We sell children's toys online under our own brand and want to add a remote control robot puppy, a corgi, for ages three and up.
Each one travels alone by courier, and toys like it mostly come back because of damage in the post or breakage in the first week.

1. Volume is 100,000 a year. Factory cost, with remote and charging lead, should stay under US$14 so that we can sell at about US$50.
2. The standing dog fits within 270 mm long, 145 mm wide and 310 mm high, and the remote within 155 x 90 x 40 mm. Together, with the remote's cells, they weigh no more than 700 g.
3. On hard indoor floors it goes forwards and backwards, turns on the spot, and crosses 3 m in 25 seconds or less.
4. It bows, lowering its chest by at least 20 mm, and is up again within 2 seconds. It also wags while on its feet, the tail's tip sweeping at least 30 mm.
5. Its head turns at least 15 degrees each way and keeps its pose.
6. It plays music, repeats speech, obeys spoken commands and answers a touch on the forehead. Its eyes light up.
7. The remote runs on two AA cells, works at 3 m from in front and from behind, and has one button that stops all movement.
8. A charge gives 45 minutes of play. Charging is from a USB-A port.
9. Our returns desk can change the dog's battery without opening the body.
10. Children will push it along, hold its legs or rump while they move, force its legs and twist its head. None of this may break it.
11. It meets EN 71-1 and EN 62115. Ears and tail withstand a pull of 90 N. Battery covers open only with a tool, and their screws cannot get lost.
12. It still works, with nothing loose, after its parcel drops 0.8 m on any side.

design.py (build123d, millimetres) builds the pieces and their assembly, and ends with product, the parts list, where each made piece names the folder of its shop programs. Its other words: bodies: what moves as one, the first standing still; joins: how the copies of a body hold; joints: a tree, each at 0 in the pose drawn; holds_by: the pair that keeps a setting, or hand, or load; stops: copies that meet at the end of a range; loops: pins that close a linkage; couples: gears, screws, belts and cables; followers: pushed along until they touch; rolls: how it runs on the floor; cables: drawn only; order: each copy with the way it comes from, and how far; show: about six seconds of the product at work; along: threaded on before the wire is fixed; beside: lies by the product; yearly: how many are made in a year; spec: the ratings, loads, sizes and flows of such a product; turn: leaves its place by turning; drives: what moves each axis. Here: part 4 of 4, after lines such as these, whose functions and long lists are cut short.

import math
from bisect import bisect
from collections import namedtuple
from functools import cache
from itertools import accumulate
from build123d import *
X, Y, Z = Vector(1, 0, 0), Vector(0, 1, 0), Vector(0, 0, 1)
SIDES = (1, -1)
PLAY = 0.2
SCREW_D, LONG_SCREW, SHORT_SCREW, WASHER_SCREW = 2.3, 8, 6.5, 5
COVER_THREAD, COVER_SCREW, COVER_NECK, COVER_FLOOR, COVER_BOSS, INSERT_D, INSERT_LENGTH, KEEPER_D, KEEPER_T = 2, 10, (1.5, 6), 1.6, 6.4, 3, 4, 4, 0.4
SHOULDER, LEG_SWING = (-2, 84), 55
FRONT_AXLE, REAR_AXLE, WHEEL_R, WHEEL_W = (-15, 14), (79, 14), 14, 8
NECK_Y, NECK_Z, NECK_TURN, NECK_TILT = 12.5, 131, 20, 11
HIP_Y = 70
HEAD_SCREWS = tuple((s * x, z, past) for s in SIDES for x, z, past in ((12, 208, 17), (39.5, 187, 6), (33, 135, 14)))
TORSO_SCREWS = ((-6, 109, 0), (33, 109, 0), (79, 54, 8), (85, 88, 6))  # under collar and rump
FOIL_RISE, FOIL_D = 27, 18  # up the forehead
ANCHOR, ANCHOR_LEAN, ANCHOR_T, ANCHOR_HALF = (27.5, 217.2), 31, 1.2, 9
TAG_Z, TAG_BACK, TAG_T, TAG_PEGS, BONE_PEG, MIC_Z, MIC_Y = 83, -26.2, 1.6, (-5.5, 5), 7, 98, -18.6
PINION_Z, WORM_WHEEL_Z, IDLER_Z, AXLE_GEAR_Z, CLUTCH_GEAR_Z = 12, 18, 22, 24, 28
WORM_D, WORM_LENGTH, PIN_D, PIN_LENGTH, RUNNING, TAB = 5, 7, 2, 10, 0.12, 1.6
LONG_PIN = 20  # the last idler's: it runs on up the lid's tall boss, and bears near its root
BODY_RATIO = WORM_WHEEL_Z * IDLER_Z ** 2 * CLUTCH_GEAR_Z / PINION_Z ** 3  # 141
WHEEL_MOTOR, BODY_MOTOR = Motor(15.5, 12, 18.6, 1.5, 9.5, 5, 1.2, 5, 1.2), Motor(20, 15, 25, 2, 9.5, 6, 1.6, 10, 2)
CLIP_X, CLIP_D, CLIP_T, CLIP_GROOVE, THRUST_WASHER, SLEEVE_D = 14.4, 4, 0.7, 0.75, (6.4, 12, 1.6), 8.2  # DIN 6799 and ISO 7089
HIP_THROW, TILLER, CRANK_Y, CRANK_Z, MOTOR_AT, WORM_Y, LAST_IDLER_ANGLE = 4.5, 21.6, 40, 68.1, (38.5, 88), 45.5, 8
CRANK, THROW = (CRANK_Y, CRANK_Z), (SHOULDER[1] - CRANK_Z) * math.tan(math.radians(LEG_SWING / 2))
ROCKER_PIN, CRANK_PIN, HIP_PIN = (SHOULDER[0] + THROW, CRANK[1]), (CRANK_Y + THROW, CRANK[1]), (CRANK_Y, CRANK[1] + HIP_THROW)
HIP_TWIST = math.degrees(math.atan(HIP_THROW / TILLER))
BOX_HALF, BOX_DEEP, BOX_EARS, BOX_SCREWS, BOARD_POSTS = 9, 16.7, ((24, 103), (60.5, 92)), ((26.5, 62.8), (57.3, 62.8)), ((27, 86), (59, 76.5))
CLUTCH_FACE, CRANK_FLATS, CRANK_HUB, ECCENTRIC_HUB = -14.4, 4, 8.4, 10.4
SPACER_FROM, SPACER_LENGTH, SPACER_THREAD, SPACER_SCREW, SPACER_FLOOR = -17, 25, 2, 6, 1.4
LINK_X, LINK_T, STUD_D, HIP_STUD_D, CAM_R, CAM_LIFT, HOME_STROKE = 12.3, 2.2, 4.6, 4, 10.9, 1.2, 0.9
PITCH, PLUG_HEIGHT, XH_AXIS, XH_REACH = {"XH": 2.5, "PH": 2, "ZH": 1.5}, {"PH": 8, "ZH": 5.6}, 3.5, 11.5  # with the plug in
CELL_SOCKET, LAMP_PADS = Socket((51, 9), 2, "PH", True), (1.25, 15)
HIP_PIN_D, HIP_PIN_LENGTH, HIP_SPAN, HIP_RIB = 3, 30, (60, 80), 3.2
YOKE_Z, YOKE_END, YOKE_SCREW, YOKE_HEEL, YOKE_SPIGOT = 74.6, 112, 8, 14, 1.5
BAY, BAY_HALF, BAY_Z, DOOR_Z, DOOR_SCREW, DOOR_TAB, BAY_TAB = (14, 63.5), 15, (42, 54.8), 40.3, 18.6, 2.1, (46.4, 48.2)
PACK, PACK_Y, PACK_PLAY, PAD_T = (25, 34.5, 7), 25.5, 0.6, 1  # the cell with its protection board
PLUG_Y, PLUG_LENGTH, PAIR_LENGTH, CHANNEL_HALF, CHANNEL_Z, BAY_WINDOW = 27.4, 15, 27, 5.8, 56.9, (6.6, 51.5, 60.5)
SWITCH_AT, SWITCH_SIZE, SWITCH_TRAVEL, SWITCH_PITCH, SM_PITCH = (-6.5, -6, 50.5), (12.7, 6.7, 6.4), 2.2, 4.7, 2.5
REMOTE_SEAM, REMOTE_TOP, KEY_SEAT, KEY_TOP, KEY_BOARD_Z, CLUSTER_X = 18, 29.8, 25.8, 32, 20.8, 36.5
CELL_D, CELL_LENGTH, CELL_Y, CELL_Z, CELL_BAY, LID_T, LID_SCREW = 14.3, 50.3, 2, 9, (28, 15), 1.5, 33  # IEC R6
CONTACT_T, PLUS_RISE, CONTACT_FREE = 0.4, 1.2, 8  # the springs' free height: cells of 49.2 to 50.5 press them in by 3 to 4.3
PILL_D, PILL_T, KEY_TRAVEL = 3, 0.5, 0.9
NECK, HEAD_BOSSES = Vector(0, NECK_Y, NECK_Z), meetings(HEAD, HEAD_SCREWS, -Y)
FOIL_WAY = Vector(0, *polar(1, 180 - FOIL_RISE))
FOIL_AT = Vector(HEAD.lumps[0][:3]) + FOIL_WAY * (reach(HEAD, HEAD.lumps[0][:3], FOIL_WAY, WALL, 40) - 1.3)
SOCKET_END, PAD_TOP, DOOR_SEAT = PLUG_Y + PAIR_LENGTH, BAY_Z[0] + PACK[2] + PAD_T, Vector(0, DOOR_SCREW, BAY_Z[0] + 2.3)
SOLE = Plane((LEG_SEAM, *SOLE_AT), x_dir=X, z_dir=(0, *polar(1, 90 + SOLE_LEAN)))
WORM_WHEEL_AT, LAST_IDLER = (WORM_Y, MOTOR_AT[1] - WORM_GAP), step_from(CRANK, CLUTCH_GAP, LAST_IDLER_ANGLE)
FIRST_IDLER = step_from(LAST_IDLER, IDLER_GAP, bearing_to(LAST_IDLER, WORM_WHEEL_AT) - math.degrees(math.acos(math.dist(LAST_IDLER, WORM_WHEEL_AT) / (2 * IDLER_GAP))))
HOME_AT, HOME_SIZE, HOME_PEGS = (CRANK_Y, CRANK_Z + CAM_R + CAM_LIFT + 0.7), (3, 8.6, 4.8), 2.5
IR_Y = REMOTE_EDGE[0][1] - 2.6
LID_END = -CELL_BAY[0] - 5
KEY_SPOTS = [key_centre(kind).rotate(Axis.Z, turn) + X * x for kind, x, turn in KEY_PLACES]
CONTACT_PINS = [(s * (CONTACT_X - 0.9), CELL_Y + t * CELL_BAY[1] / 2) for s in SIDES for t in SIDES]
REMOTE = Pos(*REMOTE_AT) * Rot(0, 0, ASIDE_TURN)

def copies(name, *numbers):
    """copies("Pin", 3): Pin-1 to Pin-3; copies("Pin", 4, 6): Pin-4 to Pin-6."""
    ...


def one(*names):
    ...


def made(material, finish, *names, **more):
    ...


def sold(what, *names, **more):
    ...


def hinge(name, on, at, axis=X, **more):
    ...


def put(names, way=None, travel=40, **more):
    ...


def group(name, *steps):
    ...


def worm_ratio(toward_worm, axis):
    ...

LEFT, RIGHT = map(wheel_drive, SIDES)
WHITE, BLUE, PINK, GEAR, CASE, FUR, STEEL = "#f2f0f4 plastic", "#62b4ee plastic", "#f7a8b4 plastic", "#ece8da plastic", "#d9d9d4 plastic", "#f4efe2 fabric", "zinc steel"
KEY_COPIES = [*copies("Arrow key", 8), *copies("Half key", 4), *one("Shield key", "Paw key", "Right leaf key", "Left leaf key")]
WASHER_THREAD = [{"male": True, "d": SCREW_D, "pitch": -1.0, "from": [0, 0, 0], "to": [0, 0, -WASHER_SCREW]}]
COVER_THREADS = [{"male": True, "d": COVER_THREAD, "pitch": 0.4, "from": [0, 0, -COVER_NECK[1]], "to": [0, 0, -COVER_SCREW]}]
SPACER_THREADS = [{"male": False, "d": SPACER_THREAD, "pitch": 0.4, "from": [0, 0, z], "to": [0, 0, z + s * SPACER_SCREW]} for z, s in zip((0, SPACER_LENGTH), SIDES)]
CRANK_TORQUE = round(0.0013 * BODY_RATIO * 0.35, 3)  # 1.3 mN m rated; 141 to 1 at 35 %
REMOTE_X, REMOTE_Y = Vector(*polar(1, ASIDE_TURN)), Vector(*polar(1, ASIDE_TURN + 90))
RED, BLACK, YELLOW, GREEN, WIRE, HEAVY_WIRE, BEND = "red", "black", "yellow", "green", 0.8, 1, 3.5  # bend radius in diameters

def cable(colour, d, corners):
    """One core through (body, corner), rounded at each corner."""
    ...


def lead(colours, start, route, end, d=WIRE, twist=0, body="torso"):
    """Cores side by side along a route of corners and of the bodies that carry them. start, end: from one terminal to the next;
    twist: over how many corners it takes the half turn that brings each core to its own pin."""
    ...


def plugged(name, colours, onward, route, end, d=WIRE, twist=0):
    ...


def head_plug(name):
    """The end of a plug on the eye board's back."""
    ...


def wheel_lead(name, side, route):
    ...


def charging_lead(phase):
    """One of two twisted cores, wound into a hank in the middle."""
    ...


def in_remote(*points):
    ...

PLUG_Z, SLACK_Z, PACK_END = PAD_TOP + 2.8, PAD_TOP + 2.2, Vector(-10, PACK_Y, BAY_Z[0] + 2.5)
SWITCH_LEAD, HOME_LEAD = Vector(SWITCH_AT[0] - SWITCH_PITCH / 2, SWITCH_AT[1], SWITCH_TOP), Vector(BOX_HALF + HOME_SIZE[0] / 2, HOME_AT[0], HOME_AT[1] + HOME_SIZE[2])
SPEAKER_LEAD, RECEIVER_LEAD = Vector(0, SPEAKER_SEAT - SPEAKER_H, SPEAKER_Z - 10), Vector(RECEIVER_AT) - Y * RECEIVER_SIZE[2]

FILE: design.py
FOIL_FACE, CELL_MOUTH, ZH_ROW = FOIL_AT - FOIL_WAY * 0.2, Vector(*CELL_SOCKET.at, KEY_BOARD_Z - PLUG_HEIGHT["PH"] - 0.6), X * PITCH["ZH"]
# Rails. Dog: 3.7 V from the protected pack (5 A), 3 A at most, by SM and two-pole XH plugs, 24 AWG leads and the power switch (three-pole XH plug) to the main board's resettable fuse, all good for 3 A.
#             With all motors stalled it takes 2.4 A for the motors, 0.46 for the speaker and 0.09 for lamps and logic.
#        Logic: 3.0 V, 0.06 A, from a regulator on the main board, for controller, sound memory and touch sensor, and through RC filters for the microphone and the infrared receivers.
#        Remote: 3 V from two AA cells in series, 0.1 A, to the key board.
# Left and right wheel motor (0.6 A at stall): a DRV8837 each (1.8 A), by ZH plugs (1 A); the leads pass through the legs' journals. The left one has a loop in the neck,
#     so that it is plugged with the left side held off.
# Body motor (1.2 A at stall): a third DRV8837, by a PH plug (2 A). Each motor has 100 nF across its socket. The remote's paw key and a timeout put all three drivers to sleep.
# Home switch and microphone: inputs of the controller, each on its own pair.
# Eye board: one lead of eight cores through the neck, plugged at both ends: supply, ground, 3.0 V, lamps, infrared, touch, and the amplifier's filtered output.
#     Speaker, rear infrared receiver and touch foil each plug into it; the touch sensor sits beside the foil's socket.
CABLES = [
    *lead((RED, BLACK), X * SM_PITCH, [PACK_END, PACK_END - Y * 4.5, (-10, PACK_Y - 4.5, SLACK_Z), (-10, SOCKET_END + 4.8, SLACK_Z), (0, SOCKET_END + 4.8, PLUG_Z), (0, SOCKET_END, PLUG_Z)], X * SM_PITCH, HEAVY_WIRE),
    *plugged("battery", (RED, BLACK), -X * 6, [(9.7, 55, SLACK_Z), (9.7, PLUG_Y - 4.7, SLACK_Z), (0, PLUG_Y - 4.7, PLUG_Z), (0, PLUG_Y, PLUG_Z)], X * SM_PITCH, HEAVY_WIRE),
    *plugged("switch", (RED, RED), Vector(-5, -6, 0), [(18, 16, 52.2), (10, 9.5, 57), (SWITCH_LEAD.X, 5, 62.5), SWITCH_LEAD + Z * 5.6, SWITCH_LEAD], X * SWITCH_PITCH, HEAVY_WIRE),
    *plugged("home", (YELLOW, BLACK), Z * 6, [(21.5, 59, 96.3), (16.5, 54, 96.3), (16.5, 44, 92.5), HOME_LEAD + Z * 6, HOME_LEAD], Y * 3),
    *plugged("body motor", (RED, BLACK), -Y * 7.2, [(21.3, 20.8, 68), (17, 14, 76), (11.5, 9, 85), (0, 8, MOTOR_AT[1]), (0, MOTOR_AT[0] - BODY_MOTOR.length, MOTOR_AT[1])], Z * (BODY_MOTOR.d + BODY_MOTOR.tail) / 2, HEAVY_WIRE),
    *wheel_lead("left motor", 1, [(17, 17, 84), (15, 13, 107), (-10, 12, 109), (-10, 3, 109), (16.6, 3, 103), (16.6, 3.7, 96)]),
    *wheel_lead("right motor", -1, [(14, 19, 88), (11, 11, 101), (-5, 5, 102), (-16.6, 4, 98)]),
    *plugged("microphone", (BLACK, YELLOW), -Y * 7, [(21.5, 20.5, 92), (21, 10, 99), (20, -3, 99), (0, -9, MIC_Z), (0, MIC_Y + 2.8, MIC_Z)], Z * 1.2),
    *plugged("head", (RED, "blue", "blue", BLACK, "orange", "white", GREEN, YELLOW), Z * 16,
             [(22, 45, 96.6), (15, 38, 98.5), (12, 24, 103), (3, 21.5, 115), (0, 22, 131), "neck", (0, 20, 150), head_plug("head") + Y * 9, head_plug("head")], ZH_ROW),
    *lead((RED, BLACK), ZH_ROW, [head_plug("speaker"), head_plug("speaker") + Y * 8, (24, 14, 150), (24, 38, 150), SPEAKER_LEAD - Y * 8, SPEAKER_LEAD], X * 4, body="neck"),
    *lead((RED, BLACK, YELLOW), ZH_ROW, [head_plug("receiver"), head_plug("receiver") + Y * 8, (-26, 14, 165), (-26, 38, 165), RECEIVER_LEAD - Y * 10, RECEIVER_LEAD], X * 2, body="neck"),
    cable(GREEN, WIRE, [("neck", p) for p in (FOIL_FACE, Vector(0, -10, 200), Vector(-0.75, 5, 200), head_plug("foil") + Y * 3.8 - ZH_ROW / 2, head_plug("foil") - ZH_ROW / 2)]),
    *(cable(colour, WIRE, [("torso", p) for p in in_remote((x + 0.75, y, 18.3), (38, y, 18.3), (40, CELL_MOUTH.Y - 1 + 4.5 * s, 7), (46, CELL_MOUTH.Y - 1 + 3.6 * s, 7), CELL_MOUTH + (0, s, -5.2), CELL_MOUTH + Y * s)])
      for colour, s, (x, y) in zip((BLACK, RED), SIDES, CONTACT_PINS)),
    *(cable("grey", 0.5, [("torso", p) for p in in_remote((s * LAMP_PADS[0], IR_Y - 4, REMOTE_SEAM + 0.1), (s * LAMP_PADS[0], LAMP_PADS[1], REMOTE_SEAM + 0.1), (s * LAMP_PADS[0], LAMP_PADS[1], KEY_BOARD_Z))]) for s in SIDES),
    charging_lead(0), charging_lead(1),
]


product = {
    "name": "Remote-controlled corgi puppy",
    "yearly": 100000,
    "pieces": {
        **made("ABS", WHITE, "Head front", "Head back", "Left torso", "Right torso", "Left inner leg", "Left outer leg", "Right inner leg", "Right outer leg", "Sole", "Crossbar", "Rump front", "Rump back",
               "Rear fork", "Wheel hub", "Battery box", "Battery door", "Bone", "Hip yoke", "Remote top", "Remote bottom", "Remote lid"),
        **made("ABS", BLUE, "Collar", "Tag"),
        **made("ABS", "#5a2216 plastic", "Nose"),
        **made("PC", "#3aa5e8 plastic", "Left eye", "Right eye"),
        **made("PC", "#0c0c10 plastic", "Left pupil", "Right pupil"),
        **made("ABS", PINK, "Arrow key", "Half key", "Shield key", "Paw key", "Right leaf key", "Left leaf key"),
        **made("ABS", CASE, "Gearbox case", "Gearbox lid", "Left drive case", "Left drive lid", "Right drive case", "Right drive lid"),
        **made("acetal (POM)", GEAR, "Worm wheel", "Axle gear", "Last idler", "Crank", "Eccentric", "Rocker"),
        **made("acetal (POM)", "black plastic", "Rear tyre"),
        **made("PA6", GEAR, "Idler gear", "Clutch gear", "Wheel worm", "Body worm", "Link", "Hip slider", "Wheel clutch", "Shoulder clutch"),
        **made("PP", WHITE, "Ear anchor", "Tail stem"),
        **made("fabric", FUR, "Left ear front", "Left ear back", "Right ear front", "Right ear back", "Tail half"),
        **made("fabric", "#f6a3ae fabric", "Ear lining"),
        **made("foam", "white fabric", "Friction washer", "Battery pad"),
        **made("TPE", "black rubber", "Tyre"),
        **made("silicone", "grey rubber", "Key mat"),
        **made("cold-heading steel C10C", STEEL, "Front axle", "Rear axle"),
        **made("free-cutting steel 11SMnPb30", "steel", "Shoulder shaft"),
        **made("spring steel", "steel", "Clutch spring", "Wheel spring", "Shoulder spring"),
        **made("FR4", "green", "Main board", "Eye board", "Key board"),
        **sold(f"TAPPING {SCREW_D}x{LONG_SCREW}", "Torso screw", "Gearbox screw", "Mounting screw", "Case screw", "Head screw", "Eye screw", "Leg screw", "Sole screw", "Drive screw", "Rump screw", "Remote screw"),
        **sold(f"TAPPING {SCREW_D}x{SHORT_SCREW}", "Board screw", "Nose screw", "Key board screw"),
        **sold(f"captive screw M{COVER_THREAD} x {COVER_SCREW}, necked to {COVER_NECK[0]}", "Door screw", "Lid screw", material="steel", finish=STEEL, grams=0.3, threads=COVER_THREADS),
        **sold(f"nylon push-on retaining washer for M{COVER_THREAD} captive screws", "Screw keeper", material="PA6", finish=GEAR, grams=0.01, flexible=True),
        **sold(f"INSERT M{COVER_THREAD}x{INSERT_LENGTH}", "Cover insert"),
        **sold("washer-head tapping screw 2.3 x 5", "Link screw", "Slider screw", "Speaker screw", "Journal screw", "Tail screw", material="steel", finish=STEEL, grams=0.4, threads=WASHER_THREAD),
        **sold(f"ISO2338 {PIN_D}x{PIN_LENGTH}", "Gear pin"),
        **sold(f"ISO2338 {PIN_D}x{LONG_PIN}", "Long gear pin"),
        **sold(f"ISO2338 {HIP_PIN_D}x{HIP_PIN_LENGTH}", "Hip pin"),
        **sold(f"DIN6799 {CLIP_D}", "Shaft clip"),
        **sold("ISO7089 M6", "Thrust washer"),
        **sold(f"hexagon spacer M{SPACER_THREAD} x {SPACER_LENGTH}, {CRANK_FLATS} across flats", "Crank shaft", material="steel", finish=STEEL, grams=2.4, threads=SPACER_THREADS),
        **sold(f"ISO7045 M{SPACER_THREAD}x{SPACER_SCREW}", "Shaft screw"),  # with a locking patch
        **sold("130 brushed motor 3.7 V 1.5 W, knurled shaft", "Body motor", finish=STEEL, grams=16),
        **sold("130 brushed motor 3.7 V 1.5 W, knurled shaft", "Body motor shaft", finish="steel", grams=0.8),
        **sold("FF-030 flat brushed motor 3.7 V 0.6 W, knurled shaft", "Wheel motor", finish=STEEL, grams=10),
        **sold("FF-030 flat brushed motor 3.7 V 0.6 W, knurled shaft", "Wheel motor shaft", finish="steel", grams=0.4),
        **sold("lithium-ion pack 702535, 3.7 V 500 mAh 10 C, with protection board and thermistor", "Battery", finish="#3a6fc4 plastic", grams=12),
        **sold("JST SM plug and socket, 2 poles, 3 A", "Battery plug", "Battery socket", finish="black plastic", grams=0.6),
        **sold("slide switch SS-12D06, 1 pole, 6 V 3 A", "Power switch", finish=STEEL, grams=0.8),
        **sold("slide switch SS-12D06, 1 pole, 6 V 3 A", "Switch knob", finish=BLUE, grams=0.2),
        **sold("subminiature limit switch with sprung plunger, 30 V 0.1 A", "Home switch", finish="black plastic", grams=0.3),
        **sold("subminiature limit switch with sprung plunger, 30 V 0.1 A", "Home plunger", finish="red plastic", grams=0.02),
        **sold("electret microphone 6 x 2.7, 3 V", "Microphone", finish="aluminium", grams=0.3),
        **sold("speaker 28 mm, 8 ohm 0.5 W", "Speaker", finish="black plastic", grams=6),
        **sold("infrared receiver 38 kHz, 3 V", "Rear receiver", finish="black plastic", grams=0.4),
        **sold(f"conductive carbon rubber pill {PILL_D} x {PILL_T}", "Carbon pill", material="silicone", finish="black rubber", grams=0.004),
        **sold(f"self-adhesive copper foil dot, {FOIL_D} mm", "Touch foil", material="copper", finish="copper", grams=0.1),
        **sold("polyester fibre pad, cut for the left ear", "Left ear filling", material="foam", finish=FUR, grams=0.6),
        **sold("polyester fibre pad, cut for the right ear", "Right ear filling", material="foam", finish=FUR, grams=0.6),
        **sold("polyester fibre filling, 2.5 g", "Tail filling", material="foam", finish=FUR, grams=2.5),
        **sold("infrared LED 5 mm, 940 nm, 1.3 V 0.03 W", "Infrared lamp", finish="clear", grams=0.3),
        **sold("CELL AA", "Cell"),
        **sold(f"AA battery contact, double, with spring {CONTACT_FREE} high", "Bridge contact", material="spring steel", finish="nickel", grams=1.2, flexible=True, set=True),
        **sold("AA battery contact, plus", "Plus contact", material="spring steel", finish="nickel", grams=0.5, set=True),
        **sold(f"AA battery contact, minus, with spring {CONTACT_FREE} high", "Minus contact", material="spring steel", finish="nickel", grams=0.7, flexible=True, set=True),
        **sold("USB charging lead 4.2 V 250 mA", "Charger", finish="black plastic", grams=8),
        **sold("USB charging lead 4.2 V 250 mA", "USB plug", finish="nickel", grams=2),
        **sold("JST SM plug, 2 poles, on the charging lead", "Charge plug", finish="black plastic", grams=0.6),
    },
    "bodies": {  # the four clutches slip only under overload, so both sides of each are one body
        "torso": one("Right torso"),
        "neck": [*one("Friction washer", "Head front", "Head back", "Eye board", "Rear receiver", "Left eye", "Right eye", "Left pupil", "Right pupil", "Nose", "Nose screw", "Touch foil", "Speaker"),
                 *one(*(f"{hand} ear {part}" for hand in ("Left", "Right") for part in ("front", "back", "filling"))),
                 *copies("Head screw", 6), *copies("Eye screw", 4), *copies("Speaker screw", 2), *copies("Ear lining", 2), *copies("Ear anchor", 2)],
        "legs": [*one(*(f"{hand} {part}" for hand in ("Left", "Right") for part in ("inner leg", "outer leg", "drive case", "drive lid")), "Crossbar", "Shoulder shaft"),
                 *one("Shoulder clutch", "Rocker", "Shoulder spring", "Thrust washer"), *copies("Shaft clip", 2), "Link screw-2",
                 *copies("Leg screw", 6), *copies("Journal screw", 4), *copies("Sole", 2), *copies("Sole screw", 4), *copies("Case screw", 2), *copies("Drive screw", 4), *copies("Wheel motor", 2), *copies("Gear pin", 4)],
        **LEFT[0], **RIGHT[0],
        "hip": [*one("Hip yoke", "Rump front", "Rump back", "Rear fork", "Tail stem", "Tail screw", "Tail filling"), *copies("Tail half", 2), *copies("Rump screw", 6)],
        "rear wheel": ["Rear axle-1", "Wheel hub-3", "Rear tyre-1"],
        "crank": [*one("Crank", "Crank shaft", "Eccentric", "Clutch gear", "Clutch spring", "Link screw"), *copies("Shaft screw", 2)],
        "link": one("Link"), "slider": one("Hip slider"), "plunger": one("Home plunger"), "knob": one("Switch knob"),
        "last idler": one("Last idler"), "first idler": ["Idler gear-3"], "body worm wheel": ["Worm wheel-3"], "body rotor": one("Body motor shaft", "Body worm"),
    },
    "joins": [
        *LEFT[4], *RIGHT[4],
        ["Body worm-1", "Body motor shaft-1", "press"], ["Cover insert-1", "Battery box-1", "press"], ["Cover insert-2", "Remote bottom-1", "press"], ["Rear receiver-1", "Head back-1", "glue"],
        ["Screw keeper-1", "Door screw-1", "press"], ["Screw keeper-2", "Lid screw-1", "press"],
        *(["Key mat-1", name, "overmould"] for name in copies("Carbon pill", len(KEY_SPOTS))),
        ["Wheel hub-3", "Rear axle-1", "press"], ["Rear tyre-1", "Wheel hub-3", "press"], ["Home switch-1", "Gearbox lid-1", "glue"],
        ["Bone-1", "Tag-1", "glue"], ["Tag-1", "Right torso-1", "glue"], ["Touch foil-1", "Head front-1", "glue"], ["Battery pad-1", "Battery-1", "glue"],
        *(["Collar-1", name, "snap"] for name in one("Left torso", "Right torso")),
        ["Tail half-1", "Tail half-2", "sew"], ["Tail stem-1", "Tail half-1", "sew"],
        *([name, "Remote bottom-1", "stake"] for name in one("Bridge contact", "Plus contact", "Minus contact")),
    ],
    # Gears, axles and journals run greased in their moulded holes
    "joints": [
        hinge("crank", "torso", (0, *CRANK)),
        hinge("shoulder", "torso", (0, *SHOULDER), -X, moves="legs", range=[0, LEG_SWING]),
        hinge("link", "crank", (LINK_X, *CRANK_PIN)),
        {"name": "slider", "type": "slide", "on": "torso", "moves": "slider", "at": (-TILLER, *CRANK), "axis": tuple(Y), "range": [-HIP_THROW, HIP_THROW]},
        hinge("hip", "torso", (0, HIP_Y, YOKE_Z), Z, range=[-HIP_TWIST, HIP_TWIST]),
        hinge("rear wheel", "hip", (0, *REAR_AXLE)),
        hinge("neck", "torso", NECK, Z, type="ball", range={"tilt": [-NECK_TILT, NECK_TILT], "lean": [-NECK_TILT, NECK_TILT], "turn": [-NECK_TURN, NECK_TURN]}, holds_by=one("Friction washer", "Right torso")),
        *LEFT[1], *RIGHT[1],
        hinge("last idler", "torso", (0, *LAST_IDLER)), hinge("first idler", "torso", (0, *FIRST_IDLER)), hinge("body worm wheel", "torso", (0, *WORM_WHEEL_AT)), hinge("body rotor", "torso", (0, *MOTOR_AT), Y),
        {"name": "plunger", "type": "slide", "on": "torso", "moves": "plunger", "at": (BOX_HALF + 1.5, *HOME_AT), "axis": tuple(Z), "range": [-HOME_STROKE, 0.5]},
        {"name": "power", "type": "slide", "on": "torso", "moves": "knob", "at": SWITCH_AT, "axis": tuple(X), "range": [0, SWITCH_TRAVEL], "holds_by": one("Power switch", "Switch knob")},
    ],
    "stops": [{"joint": "neck.turn", "at": NECK_TURN, "between": one("Head back", "Left torso")}, {"joint": "neck.turn", "at": -NECK_TURN, "between": one("Head back", "Right torso")}],
    "loops": [{"between": ["link", "legs"], "at": (LINK_X + 1, *ROCKER_PIN), "axis": tuple(X)},
              {"between": ["slider", "crank"], "type": "slot", "at": (-TILLER, *HIP_PIN), "axis": tuple(X), "along": tuple(Z)},
              {"between": ["hip", "slider"], "type": "slot", "at": (-TILLER, HIP_Y, YOKE_Z), "axis": tuple(Z), "along": tuple(X)}],
    "couples": [
        *LEFT[2], *RIGHT[2],
        {"follows": "last idler", "drive": "crank", "ratio": -CLUTCH_GEAR_Z / PINION_Z, "between": ["Last idler-1", "Clutch gear-1"]},
        {"follows": "first idler", "drive": "last idler", "ratio": -IDLER_Z / PINION_Z, "between": ["Idler gear-3", "Last idler-1"]},
        {"follows": "body worm wheel", "drive": "first idler", "ratio": -IDLER_Z / PINION_Z, "between": ["Worm wheel-3", "Idler gear-3"]},
        {"follows": "body rotor", "drive": "body worm wheel", "ratio": worm_ratio(Z, Y), "between": ["Body worm-1", "Worm wheel-3"]},
    ],
    "followers": [{"joint": "plunger", "between": one("Home plunger", "Crank"), "toward": -1}],
    # The 130 motor runs at 7,800 rpm under load. The clutch lets go at about 0.1 N m; the rocker gives the shoulder about twice the crank's torque, and more toward both ends.
    "drives": [LEFT[5], RIGHT[5], {"joint": "crank", "by": one("Body motor", "Body motor shaft"), "rated": CRANK_TORQUE, "peak": 0.1, "speed": round(7800 * 6 / BODY_RATIO)}],
    "rolls": {"along": tuple(-Y), "wheels": [["left wheel", "Tyre-1"], ["right wheel", "Tyre-2"], ["rear wheel", "Rear tyre-1"]]},
    "beside": one("Remote bottom", "Charger", "USB plug", "Charge plug"),
    "cables": CABLES,
    "order": [
        *LEFT[3], *RIGHT[3],
        group("body motor", put(one("Body motor", "Body motor shaft")), put("Body worm-1", Y, 12)),
        group("crank", put("Crank-1"), put("Crank shaft-1", -X), put("Shaft screw-1", X)),
        group("shaft", put("Shoulder shaft-1"), put("Shaft clip-1", -Y, 10), put("Shoulder clutch-1", -X, 50), put("Rocker-1", -X, 50), put("Shoulder spring-1", -X, 50), put("Thrust washer-1", -X), put("Shaft clip-2", -Y, 10)),
        group("gearbox", put("Gearbox case-1"), put([*copies("Gear pin", 5, 6), "Long gear pin-1"], X), put("Clutch gear-1", X), put("Last idler-1", X), put("Idler gear-3", X), put("Worm wheel-3", X), put("@body motor", X),
              put("Clutch spring-1", X), put("Gearbox lid-1", X), put(copies("Gearbox screw", 2), X), put("@crank", X, 50), put("Eccentric-1", -X), put("Shaft screw-2", -X), put(one("Home switch", "Home plunger"), X),
              put("Hip slider-1", -X), put(copies("Slider screw", 2), -X)),
        group("battery box", put("Battery box-1"), put("Cover insert-1", -Z, 15)),
        group("door", put("Battery door-1"), put("Screw keeper-1", Z, 5)), group("lid", put("Remote lid-1"), put("Screw keeper-2", Z, 5)),
        group("mat", put("Key mat-1"), put(copies("Carbon pill", len(KEY_SPOTS)), -Z, 5)),
        group("pack", put("Battery-1"), put("Battery pad-1", Z, 5)),
        group("yoke", put("Hip yoke-1"), put("Hip pin-1", Z)),
        group("tag", put("Tag-1"), put("Bone-1", -Y, 10)),
        group("face", put("Head front-1"), put("Nose-1", -Y, 20), put("Nose screw-1", Y, 70), put("Touch foil-1", Y, 50), put(["@left eye", "@right eye"], Y, 50), put("Eye board-1", Y), put(copies("Eye screw", 4), Y)),
        group("head back", put("Head back-1"), put("Speaker-1", -Y, 70), put(copies("Speaker screw", 2), -Y, 70), put("Rear receiver-1", -Y, 70)),
        group("rear wheel", put("Wheel hub-3"), put("Rear tyre-1", X, 12)),
        group("fork", put("Rear fork-1"), put("@rear wheel", -Z), put("Rear axle-1", X, 20)),
        group("rump back", put("Rump back-1"), put("Tail stem-1", Y, 15), put("Tail screw-1", -Y, 45)),
        group("remote front", put("Remote top-1"), put(KEY_COPIES, -Z, 20), put("@mat", -Z, 20), put("Key board-1", -Z, 20), put(copies("Key board screw", 2), -Z, 20), put("Infrared lamp-1", -Z, 20)),

        group("remote", put("Remote bottom-1"), put("Cover insert-2", -Z, 15), put(one("Bridge contact", "Plus contact", "Minus contact"), -Z, 25), put("@remote front", Z, 20), put(copies("Remote screw", 4), -Z, 30), put(copies("Cell", 2), -Z, 25),
              put("@lid", path=[tuple(REMOTE_X * 1.9), tuple(REMOTE_X * 1.9 - Z * 10)], turn={"at": tuple((REMOTE * Pos(LID_END, CELL_Y, LID_T + 0.2)).position), "axis": tuple(REMOTE_Y), "angle": 8}), put("Lid screw-1", -Z, 15)),
        put("@right side"), put("@shaft", X, 70), put("@battery box", X, 50), put("@gearbox", X, 70), put(copies("Mounting screw", 2), X), put("Link-1", X), put(copies("Link screw", 2), X),
        put("@yoke", X), put("Main board-1", X), put(copies("Board screw", 2), X), put(one("Power switch", "Switch knob"), X), put("Microphone-1", X), put("Crossbar-1", X),
        put("@left side", X, 70), put(copies("Torso screw", len(TORSO_SCREWS)), X, 50), put("Torso screw-5", -X, 50), put("Torso screw-6", -Z, 20),
        put("Collar-1", Z, 50), put("Friction washer-1", Z), put("@tag", -Y, 15),
        put("@face", -Y, 60), put(["@left ear", "@right ear"], Y, 60), put("@head back", Y, 70), put(copies("Head screw", len(HEAD_SCREWS)), Y, 70),
        put(copies("Sole", 2), -SOLE.z_dir, 20), put(copies("Sole screw", 4), -SOLE.z_dir, 20),
        put("Rump front-1", Y, 70), put("@fork", Y), put("@rump back", Y, 50), put(copies("Rump screw", 6), Y, 50),
        put("Tail filling-1", Y, 30), put("Tail half-1", X), put("Tail half-2", -X),  # the ball is sewn and stuffed beforehand, then stitched to its stem
        put(one("Battery plug", "Battery socket"), -Z, 20), put("@pack", -Z, 20),
        put("@door", path=[(0, PLAY - DOOR_TAB, 0), (0, PLAY - DOOR_TAB, -10)], turn={"at": (0, BAY[1], BAY_Z[0]), "axis": tuple(X), "angle": 10}), put("Door screw-1", -Z, 15),
        put("@remote", Z), put(one("Charger", "USB plug"), Z), put("Charge plug-1", Z),
    ],
    "show": [{"move": {"neck.turn": 15, "neck.tilt": -NECK_TILT / 2, "neck.lean": NECK_TILT / 2}, "seconds": 0.6}, {"light": True, "seconds": 0.3},
             {"move": {"roll": 110, "crank": 360}, "seconds": 1.8, "steady": True}, {"move": {"crank": 420}, "seconds": 0.4}, {"move": {"crank": 300}, "seconds": 0.6},
             {"move": {"crank": 540}, "seconds": 1.1}, {"move": {"roll": 0, "crank": 720}, "seconds": 1.4}],
    "spec": {"grams": 620,  # an estimate, with the remote and its cells
             "volts": 3.7, "watts": 3, "run_hours": 0.75,
             "work": [{"drive": "crank", "by": "motor", "out": "shoulder", "travel": LEG_SWING, "newtons": 87, "rated": round(1000 * CRANK_TORQUE)}],  # it lifts the dog from lying
             "loads": [{"on": "Tail stem-1", "newtons": 90, "way": tuple(Y)}, {"on": "Ear anchor-1", "newtons": 90, "way": tuple(Z.rotate(Axis.Y, ANCHOR_LEAN))}]},  # a child's pull, EN 71-1
}
